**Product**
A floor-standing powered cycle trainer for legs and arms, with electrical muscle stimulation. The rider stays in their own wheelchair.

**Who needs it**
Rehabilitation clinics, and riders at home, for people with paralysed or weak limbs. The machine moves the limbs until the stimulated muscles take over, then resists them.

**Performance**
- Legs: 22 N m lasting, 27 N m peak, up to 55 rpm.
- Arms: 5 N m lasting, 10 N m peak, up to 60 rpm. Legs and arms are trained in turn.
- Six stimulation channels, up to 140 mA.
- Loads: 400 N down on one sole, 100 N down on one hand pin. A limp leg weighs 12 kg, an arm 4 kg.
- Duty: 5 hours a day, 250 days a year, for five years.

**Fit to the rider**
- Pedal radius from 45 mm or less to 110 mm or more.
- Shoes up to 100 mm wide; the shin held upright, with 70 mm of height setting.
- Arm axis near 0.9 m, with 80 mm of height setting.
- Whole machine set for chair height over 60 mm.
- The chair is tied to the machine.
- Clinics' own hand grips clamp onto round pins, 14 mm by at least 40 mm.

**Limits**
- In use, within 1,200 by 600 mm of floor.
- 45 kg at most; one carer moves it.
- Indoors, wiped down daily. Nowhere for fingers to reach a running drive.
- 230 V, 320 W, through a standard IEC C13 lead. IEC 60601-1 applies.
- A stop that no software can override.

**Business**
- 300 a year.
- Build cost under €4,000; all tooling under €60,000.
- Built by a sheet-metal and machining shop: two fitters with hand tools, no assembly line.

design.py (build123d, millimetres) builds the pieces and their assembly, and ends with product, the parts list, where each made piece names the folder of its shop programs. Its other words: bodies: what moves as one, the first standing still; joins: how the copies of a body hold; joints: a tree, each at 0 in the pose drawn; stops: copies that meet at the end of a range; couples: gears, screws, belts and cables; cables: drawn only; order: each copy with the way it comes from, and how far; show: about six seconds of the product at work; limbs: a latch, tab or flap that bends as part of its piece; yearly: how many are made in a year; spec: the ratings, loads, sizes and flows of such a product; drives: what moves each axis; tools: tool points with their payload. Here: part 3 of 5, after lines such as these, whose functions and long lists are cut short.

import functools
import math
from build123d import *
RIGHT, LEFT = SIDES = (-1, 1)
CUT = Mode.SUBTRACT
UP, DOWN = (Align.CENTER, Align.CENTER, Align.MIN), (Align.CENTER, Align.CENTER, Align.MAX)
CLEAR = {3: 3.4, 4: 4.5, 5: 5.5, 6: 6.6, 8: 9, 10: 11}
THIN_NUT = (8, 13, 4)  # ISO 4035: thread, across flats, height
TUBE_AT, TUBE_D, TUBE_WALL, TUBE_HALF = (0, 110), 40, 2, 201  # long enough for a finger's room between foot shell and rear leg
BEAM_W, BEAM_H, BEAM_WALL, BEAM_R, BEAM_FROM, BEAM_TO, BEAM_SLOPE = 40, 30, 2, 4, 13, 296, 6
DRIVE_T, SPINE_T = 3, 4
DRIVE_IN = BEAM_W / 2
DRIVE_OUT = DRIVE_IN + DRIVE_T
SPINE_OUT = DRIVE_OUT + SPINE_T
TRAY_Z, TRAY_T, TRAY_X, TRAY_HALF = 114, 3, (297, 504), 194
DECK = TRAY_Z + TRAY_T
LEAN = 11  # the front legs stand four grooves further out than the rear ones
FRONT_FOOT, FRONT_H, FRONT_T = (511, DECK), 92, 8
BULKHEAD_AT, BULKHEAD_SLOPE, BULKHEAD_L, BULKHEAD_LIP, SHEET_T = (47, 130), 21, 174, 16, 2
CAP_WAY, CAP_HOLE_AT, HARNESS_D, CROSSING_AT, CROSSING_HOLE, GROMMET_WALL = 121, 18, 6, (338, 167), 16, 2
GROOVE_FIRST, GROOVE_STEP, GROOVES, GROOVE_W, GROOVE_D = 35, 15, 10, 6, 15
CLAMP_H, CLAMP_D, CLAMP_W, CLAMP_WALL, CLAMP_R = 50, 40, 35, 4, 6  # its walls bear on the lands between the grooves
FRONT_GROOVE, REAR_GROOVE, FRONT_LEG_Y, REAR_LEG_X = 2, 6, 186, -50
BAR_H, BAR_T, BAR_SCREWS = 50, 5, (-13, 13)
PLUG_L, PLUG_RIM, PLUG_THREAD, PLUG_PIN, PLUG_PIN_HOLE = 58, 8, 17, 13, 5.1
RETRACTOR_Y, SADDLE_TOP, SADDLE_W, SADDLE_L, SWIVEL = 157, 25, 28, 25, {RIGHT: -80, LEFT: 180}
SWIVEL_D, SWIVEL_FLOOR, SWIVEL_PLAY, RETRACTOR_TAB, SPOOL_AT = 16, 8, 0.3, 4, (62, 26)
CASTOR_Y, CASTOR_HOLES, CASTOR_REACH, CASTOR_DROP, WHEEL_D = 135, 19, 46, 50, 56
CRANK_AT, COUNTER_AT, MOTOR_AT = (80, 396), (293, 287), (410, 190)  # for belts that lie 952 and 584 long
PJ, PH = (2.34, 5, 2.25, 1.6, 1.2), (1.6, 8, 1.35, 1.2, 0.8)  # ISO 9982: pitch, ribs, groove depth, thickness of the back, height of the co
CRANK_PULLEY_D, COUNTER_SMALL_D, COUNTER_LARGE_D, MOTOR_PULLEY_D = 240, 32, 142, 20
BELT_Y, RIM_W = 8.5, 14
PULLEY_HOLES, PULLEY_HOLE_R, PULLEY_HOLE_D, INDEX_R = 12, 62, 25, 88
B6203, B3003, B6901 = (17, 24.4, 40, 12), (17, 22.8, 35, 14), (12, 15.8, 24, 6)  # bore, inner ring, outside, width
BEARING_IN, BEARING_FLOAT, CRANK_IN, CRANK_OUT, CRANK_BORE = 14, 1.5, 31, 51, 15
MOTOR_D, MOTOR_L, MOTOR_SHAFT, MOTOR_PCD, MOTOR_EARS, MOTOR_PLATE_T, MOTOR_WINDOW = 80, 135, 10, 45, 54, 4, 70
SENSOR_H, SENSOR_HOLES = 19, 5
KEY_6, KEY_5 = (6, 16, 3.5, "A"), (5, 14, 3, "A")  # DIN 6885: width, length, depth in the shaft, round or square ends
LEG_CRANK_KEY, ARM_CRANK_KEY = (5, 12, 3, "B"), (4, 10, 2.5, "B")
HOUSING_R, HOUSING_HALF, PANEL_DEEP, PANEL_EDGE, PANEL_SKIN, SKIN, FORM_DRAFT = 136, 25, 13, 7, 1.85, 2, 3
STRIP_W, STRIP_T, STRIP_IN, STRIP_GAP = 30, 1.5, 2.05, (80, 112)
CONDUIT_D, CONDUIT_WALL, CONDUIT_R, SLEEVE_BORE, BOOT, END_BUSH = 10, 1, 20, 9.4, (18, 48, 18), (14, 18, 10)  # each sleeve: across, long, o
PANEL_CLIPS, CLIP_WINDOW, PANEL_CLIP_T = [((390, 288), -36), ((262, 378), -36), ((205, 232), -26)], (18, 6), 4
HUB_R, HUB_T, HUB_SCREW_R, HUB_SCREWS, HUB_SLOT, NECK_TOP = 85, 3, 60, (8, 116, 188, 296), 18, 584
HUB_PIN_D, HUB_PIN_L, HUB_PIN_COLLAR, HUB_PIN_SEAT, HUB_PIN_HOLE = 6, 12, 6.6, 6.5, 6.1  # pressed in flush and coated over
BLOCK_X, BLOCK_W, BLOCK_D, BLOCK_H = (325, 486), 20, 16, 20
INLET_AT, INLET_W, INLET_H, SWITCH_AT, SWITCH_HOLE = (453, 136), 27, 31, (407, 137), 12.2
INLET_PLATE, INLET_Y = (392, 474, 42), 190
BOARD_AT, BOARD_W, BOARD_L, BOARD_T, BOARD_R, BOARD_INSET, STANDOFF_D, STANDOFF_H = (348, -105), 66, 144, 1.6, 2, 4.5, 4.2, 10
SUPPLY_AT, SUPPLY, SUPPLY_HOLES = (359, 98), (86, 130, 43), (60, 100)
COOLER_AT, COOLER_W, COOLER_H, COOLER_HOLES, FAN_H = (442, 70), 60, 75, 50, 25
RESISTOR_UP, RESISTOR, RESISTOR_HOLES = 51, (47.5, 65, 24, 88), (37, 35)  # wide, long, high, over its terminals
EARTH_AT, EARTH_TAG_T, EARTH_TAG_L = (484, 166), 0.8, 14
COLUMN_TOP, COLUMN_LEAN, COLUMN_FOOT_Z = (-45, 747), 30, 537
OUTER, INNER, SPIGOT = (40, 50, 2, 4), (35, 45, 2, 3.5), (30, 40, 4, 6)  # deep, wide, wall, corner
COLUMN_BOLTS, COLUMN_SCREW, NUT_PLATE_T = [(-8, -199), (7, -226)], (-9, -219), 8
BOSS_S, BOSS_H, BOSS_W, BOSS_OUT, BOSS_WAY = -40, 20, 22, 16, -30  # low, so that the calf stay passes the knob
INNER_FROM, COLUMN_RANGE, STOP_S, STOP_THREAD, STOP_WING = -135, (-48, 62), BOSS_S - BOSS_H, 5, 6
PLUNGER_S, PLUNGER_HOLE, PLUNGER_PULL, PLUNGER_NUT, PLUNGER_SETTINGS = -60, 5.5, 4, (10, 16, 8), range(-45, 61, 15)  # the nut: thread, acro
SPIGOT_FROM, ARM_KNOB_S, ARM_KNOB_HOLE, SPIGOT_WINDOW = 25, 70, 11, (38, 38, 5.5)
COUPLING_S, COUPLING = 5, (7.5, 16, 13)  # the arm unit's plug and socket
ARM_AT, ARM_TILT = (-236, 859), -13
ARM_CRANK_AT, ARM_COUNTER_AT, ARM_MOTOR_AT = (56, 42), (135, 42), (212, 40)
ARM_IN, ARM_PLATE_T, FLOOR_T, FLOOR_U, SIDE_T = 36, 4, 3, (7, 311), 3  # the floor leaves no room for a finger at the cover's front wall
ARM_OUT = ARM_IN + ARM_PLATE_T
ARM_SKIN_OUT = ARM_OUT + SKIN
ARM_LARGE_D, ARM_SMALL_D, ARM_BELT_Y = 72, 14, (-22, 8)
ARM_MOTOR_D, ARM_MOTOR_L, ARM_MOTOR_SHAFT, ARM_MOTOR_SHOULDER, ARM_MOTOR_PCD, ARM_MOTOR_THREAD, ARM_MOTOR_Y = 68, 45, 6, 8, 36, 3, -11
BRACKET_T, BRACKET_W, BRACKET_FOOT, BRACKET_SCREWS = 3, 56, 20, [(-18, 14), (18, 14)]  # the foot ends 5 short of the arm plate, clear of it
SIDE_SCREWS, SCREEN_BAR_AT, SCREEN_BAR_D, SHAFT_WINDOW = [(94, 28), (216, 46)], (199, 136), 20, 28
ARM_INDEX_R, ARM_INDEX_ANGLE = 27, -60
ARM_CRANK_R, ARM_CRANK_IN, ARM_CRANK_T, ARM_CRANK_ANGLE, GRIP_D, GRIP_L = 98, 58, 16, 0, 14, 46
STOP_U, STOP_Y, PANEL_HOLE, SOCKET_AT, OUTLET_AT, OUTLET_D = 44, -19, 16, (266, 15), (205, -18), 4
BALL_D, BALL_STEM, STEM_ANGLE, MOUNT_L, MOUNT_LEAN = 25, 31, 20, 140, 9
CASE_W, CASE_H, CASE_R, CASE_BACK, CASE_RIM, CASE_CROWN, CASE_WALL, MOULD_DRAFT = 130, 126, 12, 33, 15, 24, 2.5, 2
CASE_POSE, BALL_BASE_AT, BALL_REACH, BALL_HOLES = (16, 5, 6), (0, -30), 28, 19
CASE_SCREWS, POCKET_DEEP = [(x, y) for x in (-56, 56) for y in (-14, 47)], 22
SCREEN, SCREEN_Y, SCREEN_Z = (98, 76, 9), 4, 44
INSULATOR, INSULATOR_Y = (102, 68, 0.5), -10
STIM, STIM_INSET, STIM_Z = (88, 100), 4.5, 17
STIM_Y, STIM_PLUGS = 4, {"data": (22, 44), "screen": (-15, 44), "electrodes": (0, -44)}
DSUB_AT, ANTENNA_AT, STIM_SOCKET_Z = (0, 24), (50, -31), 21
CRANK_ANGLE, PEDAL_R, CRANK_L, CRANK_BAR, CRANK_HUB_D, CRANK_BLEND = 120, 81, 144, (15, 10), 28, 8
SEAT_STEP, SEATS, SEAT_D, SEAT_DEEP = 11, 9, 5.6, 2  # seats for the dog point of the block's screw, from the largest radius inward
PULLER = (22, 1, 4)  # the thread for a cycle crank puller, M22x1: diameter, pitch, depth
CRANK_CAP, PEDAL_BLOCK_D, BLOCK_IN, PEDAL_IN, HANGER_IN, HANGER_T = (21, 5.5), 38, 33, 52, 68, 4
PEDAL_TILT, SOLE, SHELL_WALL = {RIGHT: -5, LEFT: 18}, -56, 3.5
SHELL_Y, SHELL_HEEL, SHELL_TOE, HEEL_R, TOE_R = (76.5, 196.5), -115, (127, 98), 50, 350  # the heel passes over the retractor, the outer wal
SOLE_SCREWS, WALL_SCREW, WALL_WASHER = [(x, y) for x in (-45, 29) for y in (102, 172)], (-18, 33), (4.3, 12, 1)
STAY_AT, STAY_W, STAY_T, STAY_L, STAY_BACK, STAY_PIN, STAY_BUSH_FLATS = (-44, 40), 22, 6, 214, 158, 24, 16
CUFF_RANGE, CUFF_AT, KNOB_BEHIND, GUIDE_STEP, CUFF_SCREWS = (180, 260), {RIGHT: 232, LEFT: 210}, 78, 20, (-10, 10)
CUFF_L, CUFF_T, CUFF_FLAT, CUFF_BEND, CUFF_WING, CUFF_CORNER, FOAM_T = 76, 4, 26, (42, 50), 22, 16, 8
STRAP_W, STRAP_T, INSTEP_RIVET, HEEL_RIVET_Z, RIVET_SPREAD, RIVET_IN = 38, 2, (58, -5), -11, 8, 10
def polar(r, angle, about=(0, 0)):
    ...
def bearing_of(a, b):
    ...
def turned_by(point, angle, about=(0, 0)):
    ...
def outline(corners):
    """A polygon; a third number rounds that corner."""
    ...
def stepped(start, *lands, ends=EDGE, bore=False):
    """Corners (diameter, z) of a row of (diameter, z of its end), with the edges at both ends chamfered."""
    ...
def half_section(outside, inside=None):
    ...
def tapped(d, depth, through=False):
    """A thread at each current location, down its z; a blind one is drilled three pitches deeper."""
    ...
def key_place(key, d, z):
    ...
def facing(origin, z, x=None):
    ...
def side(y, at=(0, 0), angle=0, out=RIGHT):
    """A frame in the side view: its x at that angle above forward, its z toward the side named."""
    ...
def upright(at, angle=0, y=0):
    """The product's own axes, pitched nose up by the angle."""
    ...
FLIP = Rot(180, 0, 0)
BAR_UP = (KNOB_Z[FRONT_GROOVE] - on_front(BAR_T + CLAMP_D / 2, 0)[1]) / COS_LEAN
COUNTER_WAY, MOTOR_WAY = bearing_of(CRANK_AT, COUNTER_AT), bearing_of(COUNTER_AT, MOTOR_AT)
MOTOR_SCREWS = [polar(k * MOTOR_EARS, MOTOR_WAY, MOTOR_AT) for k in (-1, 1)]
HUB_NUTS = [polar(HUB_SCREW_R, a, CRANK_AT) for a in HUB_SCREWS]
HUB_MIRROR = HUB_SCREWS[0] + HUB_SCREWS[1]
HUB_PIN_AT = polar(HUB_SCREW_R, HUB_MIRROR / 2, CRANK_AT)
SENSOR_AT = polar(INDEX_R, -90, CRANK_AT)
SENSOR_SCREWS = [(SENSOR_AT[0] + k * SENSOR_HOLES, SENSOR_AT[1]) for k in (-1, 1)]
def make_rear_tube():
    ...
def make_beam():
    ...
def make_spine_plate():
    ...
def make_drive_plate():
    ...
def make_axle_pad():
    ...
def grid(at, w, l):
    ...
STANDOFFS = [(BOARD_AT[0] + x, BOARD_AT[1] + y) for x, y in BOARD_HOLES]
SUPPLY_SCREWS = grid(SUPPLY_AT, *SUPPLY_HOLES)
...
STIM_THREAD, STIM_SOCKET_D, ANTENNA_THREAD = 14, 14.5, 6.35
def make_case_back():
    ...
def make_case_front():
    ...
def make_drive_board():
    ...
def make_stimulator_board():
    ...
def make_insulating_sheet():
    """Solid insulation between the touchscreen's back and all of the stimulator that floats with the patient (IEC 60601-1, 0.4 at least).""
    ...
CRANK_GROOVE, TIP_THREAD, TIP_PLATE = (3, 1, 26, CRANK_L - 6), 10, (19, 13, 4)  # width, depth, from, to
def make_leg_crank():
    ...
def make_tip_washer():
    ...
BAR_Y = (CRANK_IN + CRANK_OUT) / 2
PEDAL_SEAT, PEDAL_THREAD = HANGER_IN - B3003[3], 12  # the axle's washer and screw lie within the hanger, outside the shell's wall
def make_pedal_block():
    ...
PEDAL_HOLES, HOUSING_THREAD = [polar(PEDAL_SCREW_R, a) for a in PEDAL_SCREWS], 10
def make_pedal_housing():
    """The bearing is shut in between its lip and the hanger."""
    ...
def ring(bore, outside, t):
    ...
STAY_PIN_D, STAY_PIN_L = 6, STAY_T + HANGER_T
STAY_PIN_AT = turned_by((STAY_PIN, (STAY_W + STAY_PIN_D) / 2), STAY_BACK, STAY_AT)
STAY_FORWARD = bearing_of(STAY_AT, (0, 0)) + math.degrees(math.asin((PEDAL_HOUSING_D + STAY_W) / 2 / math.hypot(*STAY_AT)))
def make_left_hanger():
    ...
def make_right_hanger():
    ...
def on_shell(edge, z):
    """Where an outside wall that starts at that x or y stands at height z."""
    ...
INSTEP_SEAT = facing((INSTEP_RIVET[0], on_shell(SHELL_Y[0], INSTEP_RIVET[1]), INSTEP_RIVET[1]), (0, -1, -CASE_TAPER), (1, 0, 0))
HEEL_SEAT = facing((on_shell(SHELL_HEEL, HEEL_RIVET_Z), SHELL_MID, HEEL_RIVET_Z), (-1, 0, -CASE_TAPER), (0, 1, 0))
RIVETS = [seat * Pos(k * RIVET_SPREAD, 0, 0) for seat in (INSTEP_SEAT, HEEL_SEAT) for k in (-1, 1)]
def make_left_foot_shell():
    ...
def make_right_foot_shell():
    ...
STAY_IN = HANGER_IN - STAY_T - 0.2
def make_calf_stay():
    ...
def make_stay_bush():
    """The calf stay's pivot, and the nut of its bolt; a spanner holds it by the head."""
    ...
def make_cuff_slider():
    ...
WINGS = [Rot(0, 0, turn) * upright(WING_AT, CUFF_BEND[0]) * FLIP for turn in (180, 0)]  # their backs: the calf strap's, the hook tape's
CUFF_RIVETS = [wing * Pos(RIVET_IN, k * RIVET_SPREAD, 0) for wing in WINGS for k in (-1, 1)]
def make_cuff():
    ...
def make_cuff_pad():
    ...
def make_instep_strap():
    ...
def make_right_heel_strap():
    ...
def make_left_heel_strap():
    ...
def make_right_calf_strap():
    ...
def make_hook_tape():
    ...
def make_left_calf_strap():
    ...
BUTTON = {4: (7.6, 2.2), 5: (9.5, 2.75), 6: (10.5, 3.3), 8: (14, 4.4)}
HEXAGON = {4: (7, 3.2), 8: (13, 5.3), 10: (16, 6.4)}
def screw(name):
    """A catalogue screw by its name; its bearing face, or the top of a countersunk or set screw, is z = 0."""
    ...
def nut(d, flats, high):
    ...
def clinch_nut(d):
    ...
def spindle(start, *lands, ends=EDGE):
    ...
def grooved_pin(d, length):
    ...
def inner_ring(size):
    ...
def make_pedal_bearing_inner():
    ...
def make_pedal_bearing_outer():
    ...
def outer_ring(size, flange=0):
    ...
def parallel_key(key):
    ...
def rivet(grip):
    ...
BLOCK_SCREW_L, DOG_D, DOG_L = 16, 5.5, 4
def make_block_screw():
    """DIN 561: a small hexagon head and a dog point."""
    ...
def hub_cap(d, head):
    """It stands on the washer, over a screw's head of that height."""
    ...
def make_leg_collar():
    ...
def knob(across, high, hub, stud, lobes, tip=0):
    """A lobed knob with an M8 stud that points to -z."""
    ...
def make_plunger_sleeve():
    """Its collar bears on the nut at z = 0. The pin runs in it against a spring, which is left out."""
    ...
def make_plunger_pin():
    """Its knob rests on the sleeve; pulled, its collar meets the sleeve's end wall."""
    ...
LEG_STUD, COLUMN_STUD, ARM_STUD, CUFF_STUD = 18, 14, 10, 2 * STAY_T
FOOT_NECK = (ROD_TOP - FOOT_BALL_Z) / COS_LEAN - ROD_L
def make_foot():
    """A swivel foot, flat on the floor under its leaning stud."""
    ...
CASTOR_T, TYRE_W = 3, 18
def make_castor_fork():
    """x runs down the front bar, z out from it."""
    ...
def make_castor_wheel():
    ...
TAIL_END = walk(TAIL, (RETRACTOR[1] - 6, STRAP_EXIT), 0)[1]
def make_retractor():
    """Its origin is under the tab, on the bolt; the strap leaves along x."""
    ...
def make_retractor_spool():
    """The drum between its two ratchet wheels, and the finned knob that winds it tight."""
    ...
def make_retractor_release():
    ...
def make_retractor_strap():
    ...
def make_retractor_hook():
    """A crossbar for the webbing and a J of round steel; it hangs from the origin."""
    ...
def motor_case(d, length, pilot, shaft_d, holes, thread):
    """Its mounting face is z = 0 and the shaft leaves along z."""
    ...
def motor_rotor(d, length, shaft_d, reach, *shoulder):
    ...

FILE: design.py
def make_index_sensor():
    with BuildPart() as sensor:
        extrude(rounded_rectangle(18, 10, 2), SENSOR_H)
        with Locations(*[Pos(k * SENSOR_HOLES, 0) * FLIP for k in (-1, 1)]):
            tapped(3, 7, through=True)
    return sensor.part


def make_power_supply():
    with BuildPart() as supply:
        extrude(rounded_rectangle(*SUPPLY[:2], 2), SUPPLY[2])
        with Locations(*[(x, y, SUPPLY[2]) for x in range(-30, 31, 10) for y in (-26, 26)]):
            Box(4, 42, 3, mode=CUT)
        with Locations(*[Pos(*at) * FLIP for at in grid((0, 0), *SUPPLY_HOLES)]):
            tapped(3, 5, through=True)
    return supply.part


RESISTOR_TAB = 3.7


def make_brake_resistor():
    with BuildPart() as resistor:
        Box(*RESISTOR[:2], RESISTOR_TAB, align=UP)
        Box(24, *RESISTOR[1:3], align=UP)
        with Locations((0, 0, RESISTOR[2] / 2)):
            Cylinder(1.5, RESISTOR[3], rotation=(90, 0, 0))
        with Locations((0, 0, RESISTOR[2])):
            Cylinder(8, 6, align=UP)
        with Locations(*grid((0, 0), *RESISTOR_HOLES)):
            Hole(4.4 / 2)
    return resistor.part


RESISTOR_SEAT = facing((0, COOLER_W / 2, RESISTOR_UP), (0, 1, 0), (0, 0, 1))
COOLER_TAPS = [*[Pos(*at) * FLIP for at in grid((0, 0), COOLER_HOLES, COOLER_HOLES)], *[RESISTOR_SEAT * Pos(*at) for at in grid((0, 0), *RESISTOR_HOLES)]]
COOLER_THREAD = 9


def make_heat_sink():
    """A finned aluminium tunnel; the fan on its top blows down through it."""
    with BuildPart() as sink:
        with BuildSketch():
            RectangleRounded(COOLER_W, COOLER_W, 2)
            with GridLocations(5.5, 0, 8, 1):
                Rectangle(4, COOLER_W - 12, mode=CUT)
        extrude(amount=COOLER_H)
        with Locations(*COOLER_TAPS):
            tapped(4, COOLER_THREAD, through=True)
    return sink.part


def make_fan():
    with BuildPart() as fan:
        extrude(rounded_rectangle(COOLER_W, COOLER_W, 4), FAN_H)
        Hole(COOLER_W / 2 - 1.5)
        Cylinder(13, FAN_H - 2, align=UP)
        with PolarLocations(20.5, 4, 45):
            Box(18, 2.5, 3, align=UP)
        with PolarLocations(19.5, 7), Locations((0, 0, 13)):
            Box(15, 1, 17, rotation=(40, 0, 0))
    return fan.part


def coupling_half(socket):
    """A latching plug or its socket, keyed by a rib; they meet at z = 0."""
    deep, wide, long = COUPLING
    with BuildPart() as half:
        Box(deep, wide, long, align=DOWN if socket else UP)
        with BuildSketch():
            Rectangle(deep - 3, wide - 2)
            with Locations((deep / 2 - 1.5, 0)):
                Rectangle(1.2, 2)
        extrude(amount=-6, mode=CUT if socket else Mode.ADD)
    return half.part


CLIP, CLIP_WALL = (12, 12, 8.6), 1.2


def make_cable_clip():
    """It sticks by its face z = 0; the cables run through it along x."""
    with BuildPart() as clip:
        Box(*CLIP, align=UP)
        with Locations((0, 0, CLIP_WALL)):
            Box(CLIP[0], CLIP[1] - 2 * CLIP_WALL, CLIP[2] - 2 * CLIP_WALL, align=UP, mode=CUT)
            Box(CLIP[0], 2, CLIP[2], align=UP, mode=CUT)
    return clip.part


def make_earth_tag():
    with BuildPart() as tag:
        with BuildSketch():
            Circle(4.5)
            Rectangle(EARTH_TAG_L, 4, align=(Align.MAX, Align.CENTER))
            Circle(4.3 / 2, mode=CUT)
        extrude(amount=EARTH_TAG_T)
    return tag.part


def snap_in(face, deep, panel):
    """The body of a snap-in part behind its panel, with a barb of 0.5 on two sides."""
    half = face.bounding_box().size.X / 2
    extrude(face, -deep)
    for s in SIDES:
        extrude(Plane.XZ * outline([(s * (half - 1), -panel), (s * (half + 0.5), -panel), (s * (half - 1), -panel - 8)]), 1, both=True)


def grommet(bore, panel):
    """Its groove runs from z = 0 down through the panel."""
    with BuildPart() as piece:
        seat = bore + 2 * GROMMET_WALL
        revolve(half_section(stepped(-panel - 2, (seat + 2, -panel), (seat, 0), (seat + 4, 2)), stepped(-panel - 2, (bore, 2), bore=True)), Axis.Z)
    return piece.part


def sleeve(across, length, over, ribs=0):
    """It is stretched over the conduit's end, at z = 0, and its tail grips the harness."""
    bore, tail = SLEEVE_BORE / 2, HARNESS_D / 2 + GROMMET_WALL
    with BuildPart() as piece:
        revolve(Plane.XZ * outline([(bore, -over), (across / 2, -over, 1), (across / 2, 2), (tail, length - over), (HARNESS_D / 2, length - over), (HARNESS_D / 2, 0), (bore, 0)]), Axis.Z)
        for k in range(ribs):
            with Locations((0, 0, 2 - over + k * (over - 2) / ribs)):
                Cylinder(across / 2 + 0.7, 2, align=UP)
                Cylinder(bore, 2, align=UP, mode=CUT)
    return piece.part


def make_hub_pin():
    with BuildPart() as pin:
        revolve(half_section([(HUB_PIN_D - 2, -HUB_PIN_L), *stepped(2 - HUB_PIN_L, (HUB_PIN_D, -HUB_T), (HUB_PIN_COLLAR, 0), ends=0)]), Axis.Z)
    return pin.part


def make_mains_inlet():
    with BuildPart() as inlet:
        extrude(rounded_rectangle(INLET_W + 3, INLET_H + 3, 2), 3)
        snap_in(rounded_rectangle(INLET_W - 0.2, INLET_H - 0.2, 1), 24, SHEET_T)
        with Locations((0, 4, 3)):
            Box(23.5, 16, 16, align=DOWN, mode=CUT)  # IEC 60320 C14
        with Locations((0, -10.5, 3)):
            Box(22, 7, 1, align=DOWN, mode=CUT)
    return inlet.part


def make_mains_plug():
    with BuildPart() as plug:
        with Locations((0, 0, -13)):
            Box(23.5, 16, 17, align=UP)
        extrude(Plane.XY.offset(4) * rounded_rectangle(25, 18, 5), 26, taper=8)
        with Locations((0, 0, 30)):
            Cone(5.3, 4, 18, align=UP)
    return plug.part


def make_mains_switch():
    with BuildPart() as switch:
        add(spindle(0, (14, 2), (10, 6), ends=0.4))
        snap_in(Face(Wire.make_circle(SWITCH_HOLE / 2 - 0.1)), 18, SHEET_T)
    return switch.part


def make_stop_button():
    with BuildPart() as button:
        revolve(Plane.XZ * outline([(0, -24), (PANEL_HOLE / 2, -24), (PANEL_HOLE / 2, 0), (10.5, 0), (10.5, 4), (8, 4), (8, 6), (16, 6, 1), (16, 13, 4), (0, 15)]), Axis.Z)
    return button.part


def make_dsub_socket():
    with BuildPart() as socket:
        extrude(rounded_rectangle(39, 12.5, 1.5), 1)
        extrude(rounded_rectangle(*DSUB_SHELL, 2), -5)
        extrude(rounded_rectangle(21, 5, 1), -10.2)
        extrude(rounded_rectangle(24.6, 7.9, 2), 7)  # DA-15
        with Locations(*DSUB_POSTS):
            Cylinder(2.4, 7, align=UP)
            Cylinder(3 / 2, 5, align=UP, mode=CUT)
    return socket.part


def make_dsub_plug():
    with BuildPart() as plug:
        extrude(Plane.XY.offset(1) * rounded_rectangle(40, 17, 3), 37, taper=2)
        extrude(rounded_rectangle(24.6, 7.9, 2), 7, mode=CUT)
        with Locations(*DSUB_POSTS):
            Cylinder(2.5, 7, align=UP, mode=CUT)
        with Locations(*[(0, s * 8.2, z) for s in SIDES for z in (14, 19, 24, 29)]):
            Box(50, 2.5, 1.5, mode=CUT)
    return plug.part


ANTENNA_L, ANTENNA_RISE = 82, 61


def make_antenna():
    with BuildPart() as antenna:
        add(spindle(-8, (ANTENNA_THREAD, 0), (9, 9), (10, 20)))
        with Locations(Pos(0, 0, 17) * Rot(-ANTENNA_RISE, 0, 0)):
            Cone(4.6, 3, ANTENNA_L, align=UP)
    return antenna.part


def make_touchscreen():
    with BuildPart() as screen:
        extrude(rounded_rectangle(*SCREEN[:2], 2), -SCREEN[2])
    return screen.part


def make_lower_ball():
    with BuildPart() as ball:
        Sphere(BALL_D / 2)
        Cylinder(5, BALL_STEM - SCREEN_BAR_D / 2, align=DOWN)
        Cylinder(4, BALL_STEM + 6, align=DOWN)
    return ball.part

BALL_PLATE, MOUNT_BOSS, MOUNT_SCREW_Z = 5, 14, MOUNT_L / 2 - 4


def make_upper_ball():
    with BuildPart() as ball:
        Sphere(BALL_D / 2)
        Cylinder(5, BALL_REACH, align=UP)
        extrude(Plane.XY.offset(BALL_REACH) * outline([(BALL_HOLES + 16, 0, 6), (0, 22, 14), (-BALL_HOLES - 16, 0, 6), (0, -22, 14)]), -BALL_PLATE)
        with Locations(*[(k * BALL_HOLES, 0, BALL_REACH) for k in (-1, 1)]):
            Cylinder(CLEAR[4] / 2, BALL_PLATE, align=DOWN, mode=CUT)
    return ball.part


MOUNT_STUD, MOUNT_NUT = 5, (6, 10, 3.2)  # the wing screw's end, and its thin nut


def make_mount_arm():
    """Two socket halves that a wing screw draws onto both balls; z runs from ball to ball."""
    with BuildPart() as arm:
        revolve(Plane.XZ * outline([(0, -7), (13, -7, 2), (16, 4, 20), (11.5, MOUNT_L / 2, 200), (16, MOUNT_L - 4, 20), (13, MOUNT_L + 7, 2), (0, MOUNT_L + 7)]), Axis.Z)
        with Locations((0, 0, 0), (0, 0, MOUNT_L)):
            Sphere(BALL_D / 2, mode=CUT)
        with Locations((-16, 0, -5), (-16, 0, MOUNT_L + 5)):
            Box(32, 14, 30, mode=CUT)
        with Locations(*[(s * 19, 0, MOUNT_L / 2) for s in SIDES]):
            Box(16, 1.2, MOUNT_L - BALL_D, mode=CUT)
        with Locations(facing((0, -MOUNT_BOSS, MOUNT_SCREW_Z), (0, 1, 0), (1, 0, 0))):
            Cylinder(7.5, MOUNT_BOSS + 30, align=UP)
            Cylinder(6 / 2, MOUNT_STUD, align=DOWN)
            with Locations((0, 0, MOUNT_BOSS + 17)):
                Box(36, 7, 12, align=UP)
    return arm.part


# Places

def handed(s, place):
    """A place given for the left side, on either side."""
    plane, flip = Plane(place), lambda v: Vector(v.X, s * v.Y, v.Z)
    return facing(flip(plane.origin), flip(plane.z_dir), flip(plane.x_dir))


def from_sides(y, spots):
    return [side(s * y, at, out=s) for s in SIDES for at in spots]


def lifted(places, by):
    return [place * Pos(0, 0, by) for place in places]


def plates(inner, t):
    """Two like plates, right and left, with their inner faces that far from the middle."""
    return [side(-inner), side(inner + t)]


def spot(place, x=0, y=0, z=0):
    return [round(v, 3) for v in (place * Pos(x, y, z)).position]


def way(place, x=0, y=0, z=1):
    return [round(v, 5) for v in (place * Pos(x, y, z)).position - place.position]


FRONT = upright(FRONT_FOOT, LEAN)
FRONT_BAR = FRONT * facing((0, 0, BAR_UP), (1, 0, 0), (0, 0, -1))
END_PLATES = [side(RIGHT * (TUBE_HALF + PLUG_RIM), TUBE_AT, LEAN), side(TUBE_HALF + PLUG_RIM + BAR_T, TUBE_AT, LEAN)]
CLAMPS = [FRONT * Pos(BAR_T + CLAMP_D / 2, s * FRONT_LEG_Y, BAR_UP) for s in SIDES] + [upright(REAR_CLAMP_AT, LEAN, s * (TUBE_HALF + PLUG_RIM + BAR_T + CLAMP_D / 2)) * Rot(0, 0, 90 * s) for s in SIDES]
LEG_GROOVE = [FRONT_GROOVE] * 2 + [REAR_GROOVE] * 2
LEGS = [clamp * Pos(0, 0, -ROD_GROOVES[g]) for clamp, g in zip(CLAMPS, LEG_GROOVE)]
LEG_KNOBS = [clamp * Plane.YZ.offset(GROOVE_D / 2 + LEG_STUD).location for clamp in CLAMPS]
CASTORS = [FRONT_BAR * Pos(0, s * CASTOR_Y, BAR_T) for s in SIDES]
WHEELS = [place * Pos(CASTOR_DROP, 0, CASTOR_REACH) * Rot(90, 0, 0) for place in CASTORS]
SWIVELS = [upright(TUBE_AT, LEAN, s * RETRACTOR_Y) for s in SIDES]
RETRACTORS = [place * Pos(0, 0, SADDLE_TOP) * Rot(0, 0, SWIVEL[s]) for s, place in zip(SIDES, SWIVELS)]
SPOOLS = [place * Pos(SPOOL_AT[0], 0, SPOOL_AT[1]) * Rot(-90, 0, 0) * (Pos() if s == RIGHT else FLIP) for s, place in zip(SIDES, RETRACTORS)]
FRONT_CAP = upright(CAP_FROM, CAP_WAY)
CAP_GROMMET = FRONT_CAP * Pos(CAP_HOLE_AT, 0, 0) * FLIP
CONDUIT_ENDS = [facing(CONDUIT_WAY[a], CONDUIT_WAY[a] - CONDUIT_WAY[b]) for a, b in ((0, 1), (-1, -2))]
PLATE_CLIPS = [side(-DRIVE_IN, at, angle, LEFT) for at, angle in (((240, 222), 150), ((150, 274), 150))]
BOARD, COOLER = Pos(*BOARD_AT, TRAY_Z + STANDOFF_H) * Rot(0, 0, 180), Pos(*COOLER_AT, DECK)
BRAKE = COOLER * RESISTOR_SEAT
INLET, SWITCH = (side(INLET_Y + SHEET_T, at, 180, LEFT) for at in (INLET_AT, SWITCH_AT))

LEG_AXIS = side(0, CRANK_AT, CRANK_ANGLE + 180, LEFT)
COUNTER = side(0, COUNTER_AT, 0, LEFT)
MOTOR = side(-MOTOR_FACE, MOTOR_AT, MOTOR_WAY, LEFT)
MOTOR_PULLEY_AT = MOTOR * Pos(0, 0, MOTOR_FACE - BELT_Y)
FLANGES = [side(0, CRANK_AT, HUB_MIRROR / 2 - 90, RIGHT), side(0, CRANK_AT, HUB_MIRROR / 2 + 90, LEFT)]
HUB_SCREW_PLACES = from_sides(HOUSING_HALF + HUB_T, HUB_NUTS)
CRANK_BEARINGS = [flange * Pos(0, 0, z) for flange, z in zip(FLANGES, (BEARING_IN, FLOATING_IN))]
CRANKS = [side(s * CRANK_IN, CRANK_AT, CRANK_ANGLE + 90 + 90 * s, s) for s in SIDES]
CRANK_TIPS = [crank * facing((CRANK_L, 0, BAR_Y - CRANK_IN), (1, 0, 0), (0, 1, 0)) for crank in CRANKS]
BLOCKS = [crank * Pos(PEDAL_R, 0, -CRANK_IN) for crank in CRANKS]
BLOCK_SCREWS = [block * facing((0, CRANK_BAR[0] / 2 - SEAT_DEEP + BLOCK_SCREW_L, BAR_Y), (0, 1, 0), (1, 0, 0)) for block in BLOCKS]
PIVOTS = {s: polar(PEDAL_R, CRANK_ANGLE + 90 + 90 * s, CRANK_AT) for s in SIDES}
PEDALS = {s: upright(PIVOTS[s], PEDAL_TILT[s]) for s in SIDES}
STAY_ANGLE = {RIGHT: PEDAL_TILT[RIGHT] + STAY_FORWARD, LEFT: PEDAL_TILT[LEFT] + STAY_BACK}
STAY_PIVOTS = {s: turned_by(STAY_AT, PEDAL_TILT[s], PIVOTS[s]) for s in SIDES}
STAYS = [side(0, STAY_PIVOTS[s], STAY_ANGLE[s], s) for s in SIDES]
SLIDERS = [stay * Pos(CUFF_AT[s], 0, STAY_IN + STAY_T) for s, stay in zip(SIDES, STAYS)]
CUFFS = [slider * Pos(0, 0, STAY_T) * Rot(0, 0, 90) for slider in SLIDERS]
HEEL_PLACE = HEEL_SEAT * facing((0, -RIVET_IN, 0), (0, 0, 1), (0, 1, 0))
INSTEP_PLACE = INSTEP_SEAT * facing((0, -RIVET_IN, -SHELL_WALL), (0, 0, -1), (0, 1, 0))
CALF_STRAPS = [place * WINGS[0] for place in CUFFS]

COLUMN = upright(COLUMN_TOP, COLUMN_LEAN)
COLUMN_KNOB = COLUMN * facing((*polar(INNER[3] + COLUMN_STUD, BOSS_WAY, CORNER), BOSS_S), (*polar(1, BOSS_WAY), 0))
COLUMN_PLUNGER = COLUMN * facing((-OUTER[0] / 2 - PLUNGER_NUT[2], 0, PLUNGER_S), (-1, 0, 0))
ARM_KNOB = COLUMN * facing((-INNER[0] / 2, 0, ARM_KNOB_S), (-1, 0, 0))
ARM = upright(ARM_AT, ARM_TILT)
ARM_AXIS = ARM * side(0, ARM_CRANK_AT, ARM_CRANK_ANGLE - ARM_TILT + 180, LEFT)
ARM_COUNTER = ARM * side(0, ARM_COUNTER_AT, 180, LEFT)
ARM_PULLEYS = [ARM_AXIS * Pos(0, 0, ARM_BELT_Y[1]), ARM_COUNTER * Pos(0, 0, ARM_BELT_Y[0]) * Rot(0, 180, 0)]
ARM_MOTOR = ARM * side(ARM_MOTOR_Y, ARM_MOTOR_AT, 90, RIGHT)
ARM_PINION = ARM_MOTOR * Pos(0, 0, ARM_MOTOR_Y - ARM_BELT_Y[0]) * FLIP
ARM_BEARINGS = [ARM * place for place in from_sides(ARM_BEARING_IN, [ARM_CRANK_AT, ARM_COUNTER_AT])]  # the right ones are flanged and bonded, the left ones float
ARM_CRANKS = [ARM * side(s * ARM_CRANK_IN, ARM_CRANK_AT, ARM_CRANK_ANGLE - ARM_TILT + 90 + 90 * s, s) for s in SIDES]
ARM_COVERS = {RIGHT: ARM * side(0), LEFT: ARM * side(0, angle=180, out=LEFT)}
STOP_BUTTON = ARM_COVERS[RIGHT] * facing(*on_arm_cover(STOP_U, STOP_Y))
ARM_OUTLET = ARM_COVERS[RIGHT] * facing(*on_arm_cover(*OUTLET_AT))
ARM_SOCKET = handed(RIGHT, ARM_COVERS[RIGHT] * facing(*on_arm_cover(*SOCKET_AT)))
SCREEN_BAR_PLACE = ARM * side(0, SCREEN_BAR_AT, STEM_ANGLE - ARM_TILT)
LOWER_BALL = SCREEN_BAR_PLACE * Plane.YZ.offset(BALL_STEM).location
MOUNT = Pos(LOWER_BALL.position) * Rot(0, MOUNT_LEAN, 0)
UPPER_BALL = Pos((MOUNT * Pos(0, 0, MOUNT_L)).position) * Rot(0, 0, -CASE_POSE[1]) * Rot(-CASE_POSE[2], 0, 0) * Rot(0, CASE_POSE[0], 0) * facing((0, 0, 0), (-1, 0, 0), (0, -1, 0))
CASE = UPPER_BALL * Pos(-BALL_BASE_AT[0], -BALL_BASE_AT[1], BALL_REACH)
DSUB = CASE * Pos(*DSUB_AT) * Rot(0, 180, 0)
STIM_SOCKET = CASE * facing((0, (CASE_BACK - STIM_SOCKET_Z) * CASE_TAPER - CASE_H / 2, STIM_SOCKET_Z), (0, -1, -CASE_TAPER), (1, 0, 0))
ELECTRODE_PLUGS = [ARM * Pos(u, -51, v) * Rot(0, lean, 0) for u, v, lean in ((163, 17, -12), (173, 21, -22))]

SCREWS = {
    "End screw": "ISO7380 M8x20", "Bar screw": "ISO7380 M8x16", "Castor screw": "ISO7380 M5x8", "Retractor bolt": "ISO4017 M10x65",
    "Board screw": "ISO7045 M3x6", "Supply screw": "ISO7045 M3x6", "Cover screw": "TAPPING 4.2x13", "Heat sink screw": "ISO7380 M4x10", "Resistor screw": "ISO7380 M4x10",
    "Sensor screw": "ISO10642 M3x8", "Axle screw, thread lock": "ISO7380 M5x12", "Motor screw, thread lock": "ISO7380 M5x12", "Motor plate screw, thread lock": "ISO7380 M6x16",
    "Hub screw": "ISO7380-2 M6x16", "Column bolt": "ISO7380 M8x16", "Nut plate screw": "ISO7380 M4x12", "Column stop screw, thread lock": "ISO4026 M5x10",
    "Crank pulley set screw, thread lock": "ISO4026 M5x10", "Pulley set screw, thread lock": "ISO4026 M4x6", "Arm pinion set screw, thread lock": "ISO4026 M3x5",
    "Crank screw, thread lock": "ISO7380 M6x12", "Tip screw, thread lock": "ISO7380 M5x12", "Pedal screw, thread lock": "ISO7380 M6x12",
    "Housing screw, thread lock": "ISO10642 M4x12", "Wall screw, thread lock": "ISO7380 M4x8", "Sole screw, thread lock": "ISO10642 M4x8", "Stay bolt, thread lock": "ISO4017 M8x12", "Cuff screw": "ISO10642 M4x8",
    "Bracket screw, thread lock": "ISO7380 M4x8", "Arm motor screw, thread lock": "ISO10642 M3x8", "Side screw": "ISO7380 M4x10", "Screen bar screw": "ISO7380 M6x16",
    "Arm crank screw, thread lock": "ISO7380 M5x12", "Grip screw, thread lock": "ISO7380-2 M6x12", "Mount screw": "ISO7380 M4x12",
    "Case screw": "TAPPING 2.9x13", "Stimulator screw": "TAPPING 2.9x9.5", "Socket screw": "ISO7045 M3x6",
}
WASHER_T, WIDE_T, SMALL_T, THICK_T = 1.6, 1.2, 0.8, 2


def screws(name, places):
    return [place * screw(SCREWS[name]) for place in places]


def at_each(places, piece):
    return [place * piece for place in places]


if __name__ == "__main__":
    large_washer, shaft_washer = ring(8.4, 16, WASHER_T), ring(6.4, 20, WASHER_T)
    bar_bolts = [FRONT_BAR * Pos(k, 0, BAR_T) for k in BAR_SCREWS]
    column_bolts = [COLUMN * place for place in from_sides(HOUSING_HALF + HUB_T, COLUMN_BOLTS)]
    side_bolts = [ARM * place for place in from_sides(ARM_SKIN_OUT + SIDE_T, SIDE_SCREWS)]
    motor_bolts = [side(-MOTOR_FACE, at) for at in MOTOR_SCREWS]
    crank_ends = lifted(CRANKS, CRANK_OUT - CRANK_IN - CRANK_CAP[1])
    arm_crank_ends = lifted(ARM_CRANKS, ARM_CRANK_T - ARM_CAP[1])
    grip_ends = [crank * Pos(ARM_CRANK_R, 0, 0) * FLIP for crank in ARM_CRANKS]
    lugs = [ARM * place for place in from_sides(ARM_SKIN_OUT + SIDE_T, [SCREEN_BAR_AT])]
    wall_face = on_shell(SHELL_Y[0], WALL_SCREW[1] - BUTTON[4][0] / 2) + SHELL_WALL
    rear_strip_at = polar(-KINK, STRIP_GAP[1] + 90, polar(STRIP_R, STRIP_GAP[1], CRANK_AT))

    assembly = Compound(children=[
        upright(TUBE_AT, BEAM_SLOPE) * make_beam(),  # Beam-1
        side(0, TUBE_AT, LEAN) * make_rear_tube(),  # Rear tube-1
        *at_each(plates(DRIVE_IN, DRIVE_T), make_drive_plate()),  # Drive plate
        *at_each([side(s * DRIVE_IN, at, out=-s) for s in SIDES for at in HUB_NUTS], clinch_nut(6)),  # Hub nut
        *at_each([side(s * AXLE_HALF, COUNTER_AT, COUNTER_WAY, s) for s in SIDES], make_axle_pad()),  # Axle pad
        *at_each(plates(DRIVE_OUT, SPINE_T), make_spine_plate()),  # Spine plate
        upright(BULKHEAD_AT, BULKHEAD_SLOPE) * Pos(BULKHEAD_L, 0, 0) * Rot(0, 0, 90) * make_bulkhead(),  # Bulkhead-1
        FRONT * facing((0, 0, 0), (-1, 0, 0), (0, 0, 1)) * make_front_plate(),  # Front plate-1
        FRONT_CAP * make_front_cap(),  # Front cap-1
        make_harness_conduit(),  # Harness conduit-1
        Pos(0, 0, TRAY_Z) * make_tray(),  # Tray-1
        side(INLET_Y + SHEET_T) * make_inlet_plate(),  # Inlet plate-1

        FRONT_BAR * make_front_bar(),  # Front bar-1
        *at_each(bar_bolts, large_washer),  # Bar washer
        *screws("Bar screw", lifted(bar_bolts, WASHER_T)),  # Bar screw
        side(-TUBE_HALF, TUBE_AT, LEAN) * make_tube_plug(),  # Tube plug-1
        side(TUBE_HALF, TUBE_AT, LEAN, LEFT) * make_left_tube_plug(),  # Left tube plug-1
        *at_each(END_PLATES, make_end_plate()),  # End plate
        *at_each([side(s * (TUBE_HALF + PLUG_RIM - PLUG_PIN_DEEP), polar(PLUG_PIN, LEAN, TUBE_AT), out=s) for s in SIDES], grooved_pin(5, 16)),  # End pin
        *screws("End screw", from_sides(TUBE_HALF + PLUG_RIM + BAR_T, [TUBE_AT])),  # End screw
        *at_each(CLAMPS, make_leg_clamp()),  # Leg clamp
        *at_each([clamp * facing((CLAMP_D / 2 - CLAMP_WALL, 0, 0), (-1, 0, 0)) for clamp in CLAMPS], nut(*THIN_NUT)),  # Clamp nut
        *at_each(lifted(CLAMPS, CLAMP_H / 2), make_leg_collar()),  # Leg collar
        *at_each(LEGS, make_leg()),  # Leg
        *at_each([Pos(*spot(leg, z=-FOOT_NECK)[:2], 0) for leg in LEGS], make_foot()),  # Foot
        *at_each(LEG_KNOBS, knob(36, 14, (16, 6), LEG_STUD, 8, tip=3)),  # Leg knob
        *at_each(CASTORS, make_castor_fork()),  # Castor fork
        *at_each(WHEELS, make_castor_wheel()),  # Castor wheel
        *screws("Castor screw", [FRONT_BAR * Pos(*at, BAR_T + CASTOR_T) for at in CASTOR_SCREWS]),  # Castor screw
        *at_each([side(s * RETRACTOR_Y + SADDLE_L / 2, TUBE_AT, LEAN) for s in SIDES], make_saddle()),  # Saddle
        *at_each(SWIVELS, make_swivel_bush()),  # Swivel bush
        *at_each(RETRACTORS, make_retractor()),  # Retractor
        *at_each(SPOOLS, make_retractor_spool()),  # Retractor spool
        *at_each([place * Pos(0, 28, 0) for place in RETRACTORS], make_retractor_release()),  # Retractor release
        *at_each(RETRACTORS, make_retractor_strap()),  # Retractor strap
        *at_each([place * Pos(TAIL_END[0] + 1.5, 0, TAIL_END[1]) for place in RETRACTORS], make_retractor_hook()),  # Retractor hook
        *at_each(lifted(SWIVELS, SWIVEL_TOP), ring(10.5, 20, THICK_T)),  # Retractor washer
        *screws("Retractor bolt", lifted(SWIVELS, SWIVEL_TOP + THICK_T)),  # Retractor bolt
        *at_each([place * Pos(0, 0, -TUBE_D / 2) * FLIP for place in SWIVELS], nut(10, 16, 11.4)),  # Retractor nut

        *at_each([Pos(*at, TRAY_Z) for at in STANDOFFS], ring(3, STANDOFF_D, STANDOFF_H)),  # Standoff
        BOARD * make_drive_board(),  # Drive board-1
        *screws("Board screw", [Pos(*at, TRAY_Z + STANDOFF_H + BOARD_T) for at in STANDOFFS]),  # Board screw
        Pos(*SUPPLY_AT, DECK) * make_power_supply(),  # Power supply-1
        *screws("Supply screw", [Pos(*at, TRAY_Z) * FLIP for at in SUPPLY_SCREWS]),  # Supply screw
        COOLER * make_heat_sink(),  # Heat sink-1
        COOLER * Pos(0, 0, COOLER_H) * make_fan(),  # Fan-1
        *screws("Heat sink screw", [Pos(*at, TRAY_Z) * FLIP for at in COOLER_SCREWS]),  # Heat sink screw
        BRAKE * make_brake_resistor(),  # Brake resistor-1
        *screws("Resistor screw", [BRAKE * Pos(*at, RESISTOR_TAB) for at in grid((0, 0), *RESISTOR_HOLES)]),  # Resistor screw
        Pos(*EARTH_AT, DECK) * make_earth_tag(),  # Earth tag-1
        Pos(*EARTH_AT, TRAY_Z) * spindle(0, (4, 10), ends=0.3),  # Earth stud-1
        Pos(*EARTH_AT, DECK + EARTH_TAG_T) * nut(4, *HEXAGON[4]),  # Earth nut-1
        INLET * make_mains_inlet(),  # Mains inlet-1
        INLET * Pos(0, 4, 0) * make_mains_plug(),  # Mains plug-1
        SWITCH * make_mains_switch(),  # Mains switch-1
        CAP_GROMMET * grommet(HARNESS_D, SHEET_T),  # Harness grommet-1
        CONDUIT_ENDS[0] * sleeve(*BOOT, ribs=4),  # Harness boot-1
        CONDUIT_ENDS[1] * sleeve(*END_BUSH),  # Conduit bush-1
        *at_each(from_sides(SPINE_OUT, [CROSSING_AT]), grommet(CROSSING_HOLE, SPINE_T)),  # Spine grommet
        make_right_motor_cover(),  # Right motor cover-1
        make_left_motor_cover(),  # Left motor cover-1
        *at_each([Pos(x, s * BLOCK_Y, DECK) * Rot(0, 0, 90 - 90 * s) for s in SIDES for x in BLOCK_X], make_cover_block()),  # Cover block
        *at_each(INNER_BLOCKS, make_inner_cover_block()),  # Inner cover block
        *screws("Cover screw", [Pos(*at, TRAY_Z) * FLIP for at in COVER_SCREWS]),  # Cover screw

        *at_each([side(-DRIVE_IN, SENSOR_AT, out=LEFT), ARM * side(ARM_IN, ARM_SENSOR_AT)], make_index_sensor()),  # Index sensor
        *screws("Sensor screw", [side(-DRIVE_OUT, at) for at in SENSOR_SCREWS] + [ARM * side(ARM_OUT, at, out=LEFT) for at in ARM_SENSOR_SCREWS]),  # Sensor screw
        *at_each([LEG_AXIS * Pos(INDEX_R, 0, WEB[0]), ARM_PULLEYS[0] * Pos(ARM_INDEX_R, 0, RIM_W / 2 - MAGNET_H)], spindle(0, (MAGNET_D, MAGNET_H), ends=0.2)),  # Index magnet
        LEG_AXIS * make_leg_shaft(),  # Leg shaft-1
        LEG_AXIS * make_crank_pulley(),  # Crank pulley-1
        LEG_AXIS * key_place(*LEG_KEYS[1]) * parallel_key(KEY_6),  # Crank pulley key-1
        *at_each([LEG_AXIS * key_place(*key) for key in LEG_KEYS[::2]], parallel_key(LEG_CRANK_KEY)),  # Leg crank key
        *screws("Crank pulley set screw, thread lock", [LEG_AXIS * facing((20, 0, PULLEY_SET_Z), (1, 0, 0))]),  # Crank pulley set screw, thread lock
        *at_each(FLANGES, make_bearing_flange()),  # Bearing flange
        *at_each(CRANK_BEARINGS, outer_ring(B6203)),  # Crank bearing outer
        *at_each(CRANK_BEARINGS, inner_ring(B6203)),  # Crank bearing inner
        COUNTER * make_counter_pulley(),  # Counter pulley-1
        COUNTER * make_counter_axle(),  # Counter axle-1
        *at_each(from_sides(COUNTER_SEAT, [COUNTER_AT]), outer_ring(B6901)),  # Counter bearing outer
        *at_each(from_sides(COUNTER_SEAT, [COUNTER_AT]), inner_ring(B6901)),  # Counter bearing inner
        *screws("Axle screw, thread lock", from_sides(DRIVE_IN, [COUNTER_AT])),  # Axle screw, thread lock
        MOTOR * make_motor_plate(),  # Motor plate-1
        MOTOR * motor_case(MOTOR_D, MOTOR_L, MOTOR_PILOT, MOTOR_SHAFT, MOTOR_HOLES, 5),  # Leg motor stator-1
        MOTOR * motor_rotor(MOTOR_D, MOTOR_L, MOTOR_SHAFT, MOTOR_FACE - 2),  # Leg motor rotor-1
        MOTOR * Pos(0, 0, -MOTOR_L - 14) * ring(MOTOR_SHAFT + 1, 44, 14),  # Leg encoder-1
        *screws("Motor screw, thread lock", [MOTOR * Pos(*at, MOTOR_PLATE_T) for at in MOTOR_HOLES]),  # Motor screw, thread lock
        *at_each(motor_bolts, ring(6.4, 12, WASHER_T)),  # Motor plate washer
        *screws("Motor plate screw, thread lock", lifted(motor_bolts, WASHER_T)),  # Motor plate screw, thread lock
        MOTOR_PULLEY_AT * make_motor_pulley(),  # Motor pulley-1
        *screws("Pulley set screw, thread lock", [MOTOR_PULLEY_AT * facing((MOTOR_SHAFT / 2 + 5.5, 0, MOTOR_SET[1]), (1, 0, 0))] + [place * facing((13.49, 0, ARM_SET_Z), (1, 0, 0)) for place in ARM_PULLEYS]),  # Pulley set screw, thread lock
        side(BELT_Y, CRANK_AT, COUNTER_WAY) * ribbed_belt(PJ, CRANK_PULLEY_D, COUNTER_SMALL_D, math.dist(CRANK_AT, COUNTER_AT)),  # Crank belt-1
        side(-BELT_Y, COUNTER_AT, MOTOR_WAY) * ribbed_belt(PJ, COUNTER_LARGE_D, MOTOR_PULLEY_D, math.dist(COUNTER_AT, MOTOR_AT)),  # Motor belt-1

        side(PANEL_DEEP - PANEL_OUT) * make_right_panel(),  # Right panel-1
        side(PANEL_OUT - PANEL_DEEP, angle=180, out=LEFT) * make_left_panel(),  # Left panel-1
        *at_each([side(s * DRIVE_OUT, at, angle, -s) * Rot(90, 0, 0) * Pos(0, 0, -PANEL_CLIP_T / 2) for s in SIDES for at, angle in PANEL_CLIPS], make_panel_clip()),  # Panel clip
        upright(FRONT_STRIP_AT, STRIP_GAP[0] - 90) * make_front_strip(),  # Front strip-1
        upright(rear_strip_at, STRIP_GAP[1] + 90) * make_rear_strip(),  # Rear strip-1
        *at_each(PLATE_CLIPS, make_cable_clip()),  # Cable clip
        make_nose(),  # Nose-1
        *at_each(plates(HOUSING_HALF, HUB_T), make_hub_plate()),  # Hub plate

        *at_each(from_sides(HOUSING_HALF + HUB_T, [HUB_PIN_AT]), make_hub_pin()),  # Hub pin
        *screws("Hub screw", HUB_SCREW_PLACES),  # Hub screw
        COLUMN * make_outer_column(),  # Outer column-1
        COLUMN * Pos(0, 0, BOSS_S - BOSS_H / 2) * make_knob_boss(),  # Knob boss-1
        COLUMN * Pos(0, 0, STOP_S - BOSS_H / 2) * make_stop_boss(),  # Stop boss-1
        *at_each([COLUMN * place for place in plates(OUTER[1] / 2 - OUTER[2] - NUT_PLATE_T, NUT_PLATE_T)], make_nut_plate()),  # Nut plate
        *at_each(column_bolts, large_washer),  # Column washer
        *screws("Column bolt", lifted(column_bolts, WASHER_T)),  # Column bolt
        *screws("Nut plate screw", [COLUMN * place for place in from_sides(HOUSING_HALF + HUB_T, [COLUMN_SCREW])]),  # Nut plate screw
        *screws("Column stop screw, thread lock", [COLUMN * facing((OUTER[0] / 2 + 5, 0, STOP_S), (1, 0, 0))]),  # Column stop screw, thread lock
        COLUMN_KNOB * knob(48, 12, (20, 1), COLUMN_STUD, 12),  # Column knob-1
        COLUMN_PLUNGER * Pos(0, 0, -PLUNGER_NUT[2]) * nut(*PLUNGER_NUT),  # Plunger nut-1
        COLUMN_PLUNGER * make_plunger_sleeve(),  # Plunger sleeve-1
        COLUMN_PLUNGER * make_plunger_pin(),  # Plunger pin-1
        COLUMN * make_inner_column(),  # Inner column-1
        COLUMN * Pos(0, 0, COUPLING_S) * coupling_half(socket=True),  # Column socket-1
        COLUMN * Pos(0, 0, COUPLING_S) * coupling_half(socket=False),  # Arm unit plug-1
        ARM_KNOB * knob(48, 17, (18, 30), ARM_STUD, 12),  # Arm unit knob-1

        *at_each(CRANKS, make_leg_crank()),  # Leg crank
        *at_each(crank_ends, shaft_washer),  # Crank washer
        *screws("Crank screw, thread lock", lifted(crank_ends, WASHER_T)),  # Crank screw, thread lock
        *at_each(lifted(crank_ends, WASHER_T), hub_cap(PULLER[0], BUTTON[6][1])),  # Crank cap
        *at_each(CRANK_TIPS, make_tip_washer()),  # Tip washer
        *screws("Tip screw, thread lock", lifted(CRANK_TIPS, TIP_PLATE[2])),  # Tip screw, thread lock
        *at_each(BLOCKS, make_pedal_block()),  # Pedal block
        *at_each(BLOCK_SCREWS, make_block_screw()),  # Block screw
        *at_each(lifted(BLOCKS, PEDAL_SEAT), make_pedal_bearing_inner()),  # Pedal bearing inner
        *at_each(lifted(BLOCKS, PEDAL_SEAT), make_pedal_bearing_outer()),  # Pedal bearing outer
        *at_each(lifted(BLOCKS, HANGER_IN), shaft_washer),  # Pedal washer
        *screws("Pedal screw, thread lock", lifted(BLOCKS, HANGER_IN + WASHER_T)),  # Pedal screw, thread lock
        *at_each([side(0, PIVOTS[s], PEDAL_TILT[s] + 90 + 90 * s, s) for s in SIDES], make_pedal_housing()),  # Pedal housing
        PEDALS[RIGHT] * make_right_hanger(),  # Right hanger-1
        PEDALS[LEFT] * make_left_hanger(),  # Left hanger-1
        *screws("Housing screw, thread lock", [PEDALS[s] * side(s * (HANGER_IN + HANGER_T), at, out=s) for s in SIDES for at in PEDAL_HOLES]),  # Housing screw, thread lock
        PEDALS[RIGHT] * make_right_foot_shell(),  # Right foot shell-1
        PEDALS[LEFT] * make_left_foot_shell(),  # Left foot shell-1
        *screws("Sole screw, thread lock", [PEDALS[s] * Pos(x, s * y, SOLE) for s in SIDES for x, y in SOLE_SCREWS]),  # Sole screw, thread lock
        *at_each([PEDALS[s] * side(s * (HANGER_IN + HANGER_T), WALL_SCREW, out=s) for s in SIDES], ring(*WALL_WASHER)),  # Wall washer
        *screws("Wall screw, thread lock", [PEDALS[s] * side(s * wall_face, WALL_SCREW, out=s) for s in SIDES]),  # Wall screw, thread lock
        *at_each([PEDALS[s] * handed(s, INSTEP_PLACE) for s in SIDES], make_instep_strap()),  # Instep strap
        PEDALS[RIGHT] * handed(RIGHT, HEEL_PLACE) * make_right_heel_strap(),  # Right heel strap-1
        PEDALS[LEFT] * HEEL_PLACE * make_left_heel_strap(),  # Left heel strap-1
        *at_each([PEDALS[s] * handed(s, place) * Pos(0, 0, z) for s in SIDES for place, z in zip(RIVETS, (0, 0, STRAP_T, STRAP_T))], rivet(SHELL_WALL + STRAP_T)),  # Strap rivet
        *at_each([PEDALS[s] * side(s * (HANGER_IN - STAY_T), STAY_PIN_AT, out=s) for s in SIDES], grooved_pin(STAY_PIN_D, STAY_PIN_L)),  # Stay pin
        *at_each(STAYS, make_stay_bush()),  # Stay bush
        *screws("Stay bolt, thread lock", lifted(STAYS, HANGER_IN + HANGER_T)),  # Stay bolt, thread lock
        *at_each(lifted(STAYS, STAY_IN), make_calf_stay()),  # Calf stay
        *at_each(SLIDERS, make_cuff_slider()),  # Cuff slider
        *at_each([slider * Pos(GUIDE_STEP - KNOB_BEHIND, 0, STAY_T - STAY_PIN_L) for slider in SLIDERS], grooved_pin(STAY_PIN_D, STAY_PIN_L)),  # Guide pin
        *at_each([slider * Pos(-KNOB_BEHIND, 0, -STAY_T) * FLIP for slider in SLIDERS], spindle(-CUFF_STUD, (6, 0), (12, 1), (36, 5))),  # Cuff knob
        *at_each(CUFFS, make_cuff()),  # Cuff
        *screws("Cuff screw", [place * Pos(0, y, CUFF_T) for place in CUFFS for y in CUFF_SCREWS]),  # Cuff screw
        *at_each(lifted(CUFFS, CUFF_T), make_cuff_pad()),  # Cuff pad
        *at_each([place * WINGS[1] for place in CUFFS], make_hook_tape()),  # Hook tape
        CALF_STRAPS[0] * make_right_calf_strap(),  # Right calf strap-1
        CALF_STRAPS[1] * make_left_calf_strap(),  # Left calf strap-1
        *at_each([place * seat * Pos(0, 0, STRAP_T) for place in CUFFS for seat in CUFF_RIVETS], rivet(CUFF_T + STRAP_T)),  # Cuff rivet

        COLUMN * Pos(SPIGOT_SHIFT, 0, 0) * make_spigot(),  # Spigot-1
        COLUMN * facing((SPIGOT_SHIFT - SPIGOT[0] / 2 + SPIGOT[2], 0, ARM_KNOB_S), (1, 0, 0)) * nut(*THIN_NUT),  # Spigot nut-1
        ARM * make_arm_floor(),  # Arm floor-1
        *at_each([ARM * place for place in plates(ARM_IN, ARM_PLATE_T)], make_arm_plate()),  # Arm plate
        ARM_AXIS * make_arm_shaft(),  # Arm shaft-1
        ARM_COUNTER * make_arm_countershaft(),  # Arm countershaft-1
        *at_each(ARM_PULLEYS, make_arm_pulley()),  # Arm pulley
        *at_each([ARM_AXIS * key_place(*ARM_KEYS[1]), ARM_COUNTER * key_place(*COUNTERSHAFT_KEY)], parallel_key(KEY_5)),  # Arm pulley key
        *at_each(ARM_BEARINGS[:2], outer_ring(B6901, 26.5)),  # Arm bearing outer
        *at_each(ARM_BEARINGS[:2], inner_ring(B6901)),  # Arm bearing inner
        *at_each(ARM_BEARINGS[2:], outer_ring(B6901)),  # Floating bearing outer
        *at_each(ARM_BEARINGS[2:], inner_ring(B6901)),  # Floating bearing inner
        ARM * Pos(ARM_MOTOR_AT[0], ARM_MOTOR_Y, FLOOR_T) * Rot(0, 0, 180) * make_motor_bracket(),  # Motor bracket-1
        *at_each([ARM * Pos(*at, FLOOR_T + BRACKET_T) for at in FLOOR_SLOTS], clinch_nut(4)),  # Bracket nut
        *screws("Bracket screw, thread lock", [ARM * Pos(*at) * FLIP for at in FLOOR_SLOTS]),  # Bracket screw, thread lock
        ARM_MOTOR * motor_case(ARM_MOTOR_D, ARM_MOTOR_L, ARM_MOTOR_PILOT, ARM_MOTOR_SHOULDER, ARM_MOTOR_HOLES, ARM_MOTOR_THREAD),  # Arm motor stator-1
        ARM_MOTOR * motor_rotor(ARM_MOTOR_D, ARM_MOTOR_L, ARM_MOTOR_SHAFT, ARM_PINION_SEAT + RIM_W + ARM_PINION_HUB, (ARM_MOTOR_SHOULDER, ARM_PINION_SEAT)),  # Arm motor rotor-1
        *screws("Arm motor screw, thread lock", [ARM_MOTOR * Pos(*at, BRACKET_T) for at in ARM_MOTOR_HOLES]),  # Arm motor screw, thread lock
        ARM_PINION * make_arm_motor_pulley(),  # Arm motor pulley-1
        *screws("Arm pinion set screw, thread lock", [ARM_PINION * facing((ARM_MOTOR_SHAFT / 2 + 4.5, 0, ARM_MOTOR_SET[1]), (1, 0, 0))]),  # Arm pinion set screw, thread lock
        ARM * side(ARM_BELT_Y[1], ARM_CRANK_AT) * ribbed_belt(PH, ARM_LARGE_D, ARM_SMALL_D, math.dist(ARM_CRANK_AT, ARM_COUNTER_AT)),  # Arm crank belt-1
        ARM * side(ARM_BELT_Y[0], ARM_COUNTER_AT, bearing_of(ARM_COUNTER_AT, ARM_MOTOR_AT)) * ribbed_belt(PH, ARM_LARGE_D, ARM_SMALL_D, math.dist(ARM_COUNTER_AT, ARM_MOTOR_AT)),  # Arm motor belt-1
        ARM_COVERS[RIGHT] * make_right_arm_cover(),  # Right arm cover-1
        ARM_COVERS[LEFT] * make_left_arm_cover(),  # Left arm cover-1
        STOP_BUTTON * make_stop_button(),  # Stop button-1
        ARM_OUTLET * grommet(OUTLET_D, SKIN),  # Outlet grommet-1
        ARM_SOCKET * spindle(-8, (PANEL_HOLE, 0), (24, 2.5)),  # Service socket-1
        *at_each([STOP_BUTTON * Pos(0, 0, -SKIN - 4), ARM_SOCKET * Pos(0, 0, -SKIN - 3)], nut(PANEL_HOLE, 19, 3)),  # Panel nut
        *at_each([ARM * place for place in plates(ARM_SKIN_OUT, SIDE_T)], make_arm_side_plate()),  # Arm side plate
        *at_each(side_bolts, ring(4.3, 9, SMALL_T)),  # Side washer
        *screws("Side screw", lifted(side_bolts, SMALL_T)),  # Side screw
        *at_each(lifted(ARM_CRANKS, -ARM_CRANK_IN), make_arm_spacer()),  # Arm spacer
        *at_each([ARM_AXIS * key_place(*key) for key in ARM_KEYS[::2]], parallel_key(ARM_CRANK_KEY)),  # Arm crank key
        *at_each(ARM_CRANKS, make_arm_crank()),  # Arm crank
        *at_each(arm_crank_ends, ring(5.3, 15, WIDE_T)),  # Arm crank washer
        *screws("Arm crank screw, thread lock", lifted(arm_crank_ends, WIDE_T)),  # Arm crank screw, thread lock
        *at_each(lifted(arm_crank_ends, WIDE_T), hub_cap(ARM_CAP[0], BUTTON[5][1])),  # Arm crank cap
        *at_each([crank * Pos(ARM_CRANK_R, 0, ARM_CRANK_T) for crank in ARM_CRANKS], make_grip_pin()),  # Grip pin
        *screws("Grip screw, thread lock", grip_ends),  # Grip screw, thread lock

        SCREEN_BAR_PLACE * make_screen_bar(),  # Screen bar-1
        *at_each(lugs, ring(6.4, 16, WASHER_T)),  # Screen bar washer
        *screws("Screen bar screw", lifted(lugs, WASHER_T)),  # Screen bar screw
        LOWER_BALL * make_lower_ball(),  # Lower ball-1
        MOUNT * make_mount_arm(),  # Mount arm-1
        MOUNT * facing((0, -MOUNT_BOSS, MOUNT_SCREW_Z), (0, -1, 0)) * nut(*MOUNT_NUT),  # Mount arm nut-1
        UPPER_BALL * make_upper_ball(),  # Upper ball-1
        CASE * make_case_back(),  # Case back-1
        *screws("Mount screw", [CASE * Pos(*at, -BALL_PLATE) * FLIP for at in BALL_SCREWS]),  # Mount screw
        *at_each([CASE * Pos(*at, CASE_WALL) for at in BALL_SCREWS], nut(4, *HEXAGON[4])),  # Mount nut
        CASE * Pos(0, STIM_Y, STIM_Z) * make_stimulator_board(),  # Stimulator board-1
        *screws("Stimulator screw", [CASE * Pos(*at, STIM_Z + BOARD_T) for at in STIM_HOLES]),  # Stimulator screw
        CASE * Pos(0, 0, CASE_BACK) * make_case_front(),  # Case front-1
        CASE * Pos(0, SCREEN_Y, SCREEN_Z) * make_touchscreen(),  # Touchscreen computer-1
        CASE * Pos(0, INSULATOR_Y, SCREEN_Z - SCREEN[2] - INSULATOR[2]) * make_insulating_sheet(),  # Insulating sheet-1
        *screws("Case screw", [CASE * Pos(*at, POCKET_DEEP) * FLIP for at in CASE_SCREWS]),  # Case screw
        DSUB * make_dsub_socket(),  # Data socket-1
        *screws("Socket screw", [DSUB * Pos(*at, -CASE_WALL) * FLIP for at in DSUB_POSTS]),  # Socket screw
        DSUB * make_dsub_plug(),  # Data plug-1
        CASE * Pos(*ANTENNA_AT) * Rot(0, 180, 0) * make_antenna(),  # Antenna-1
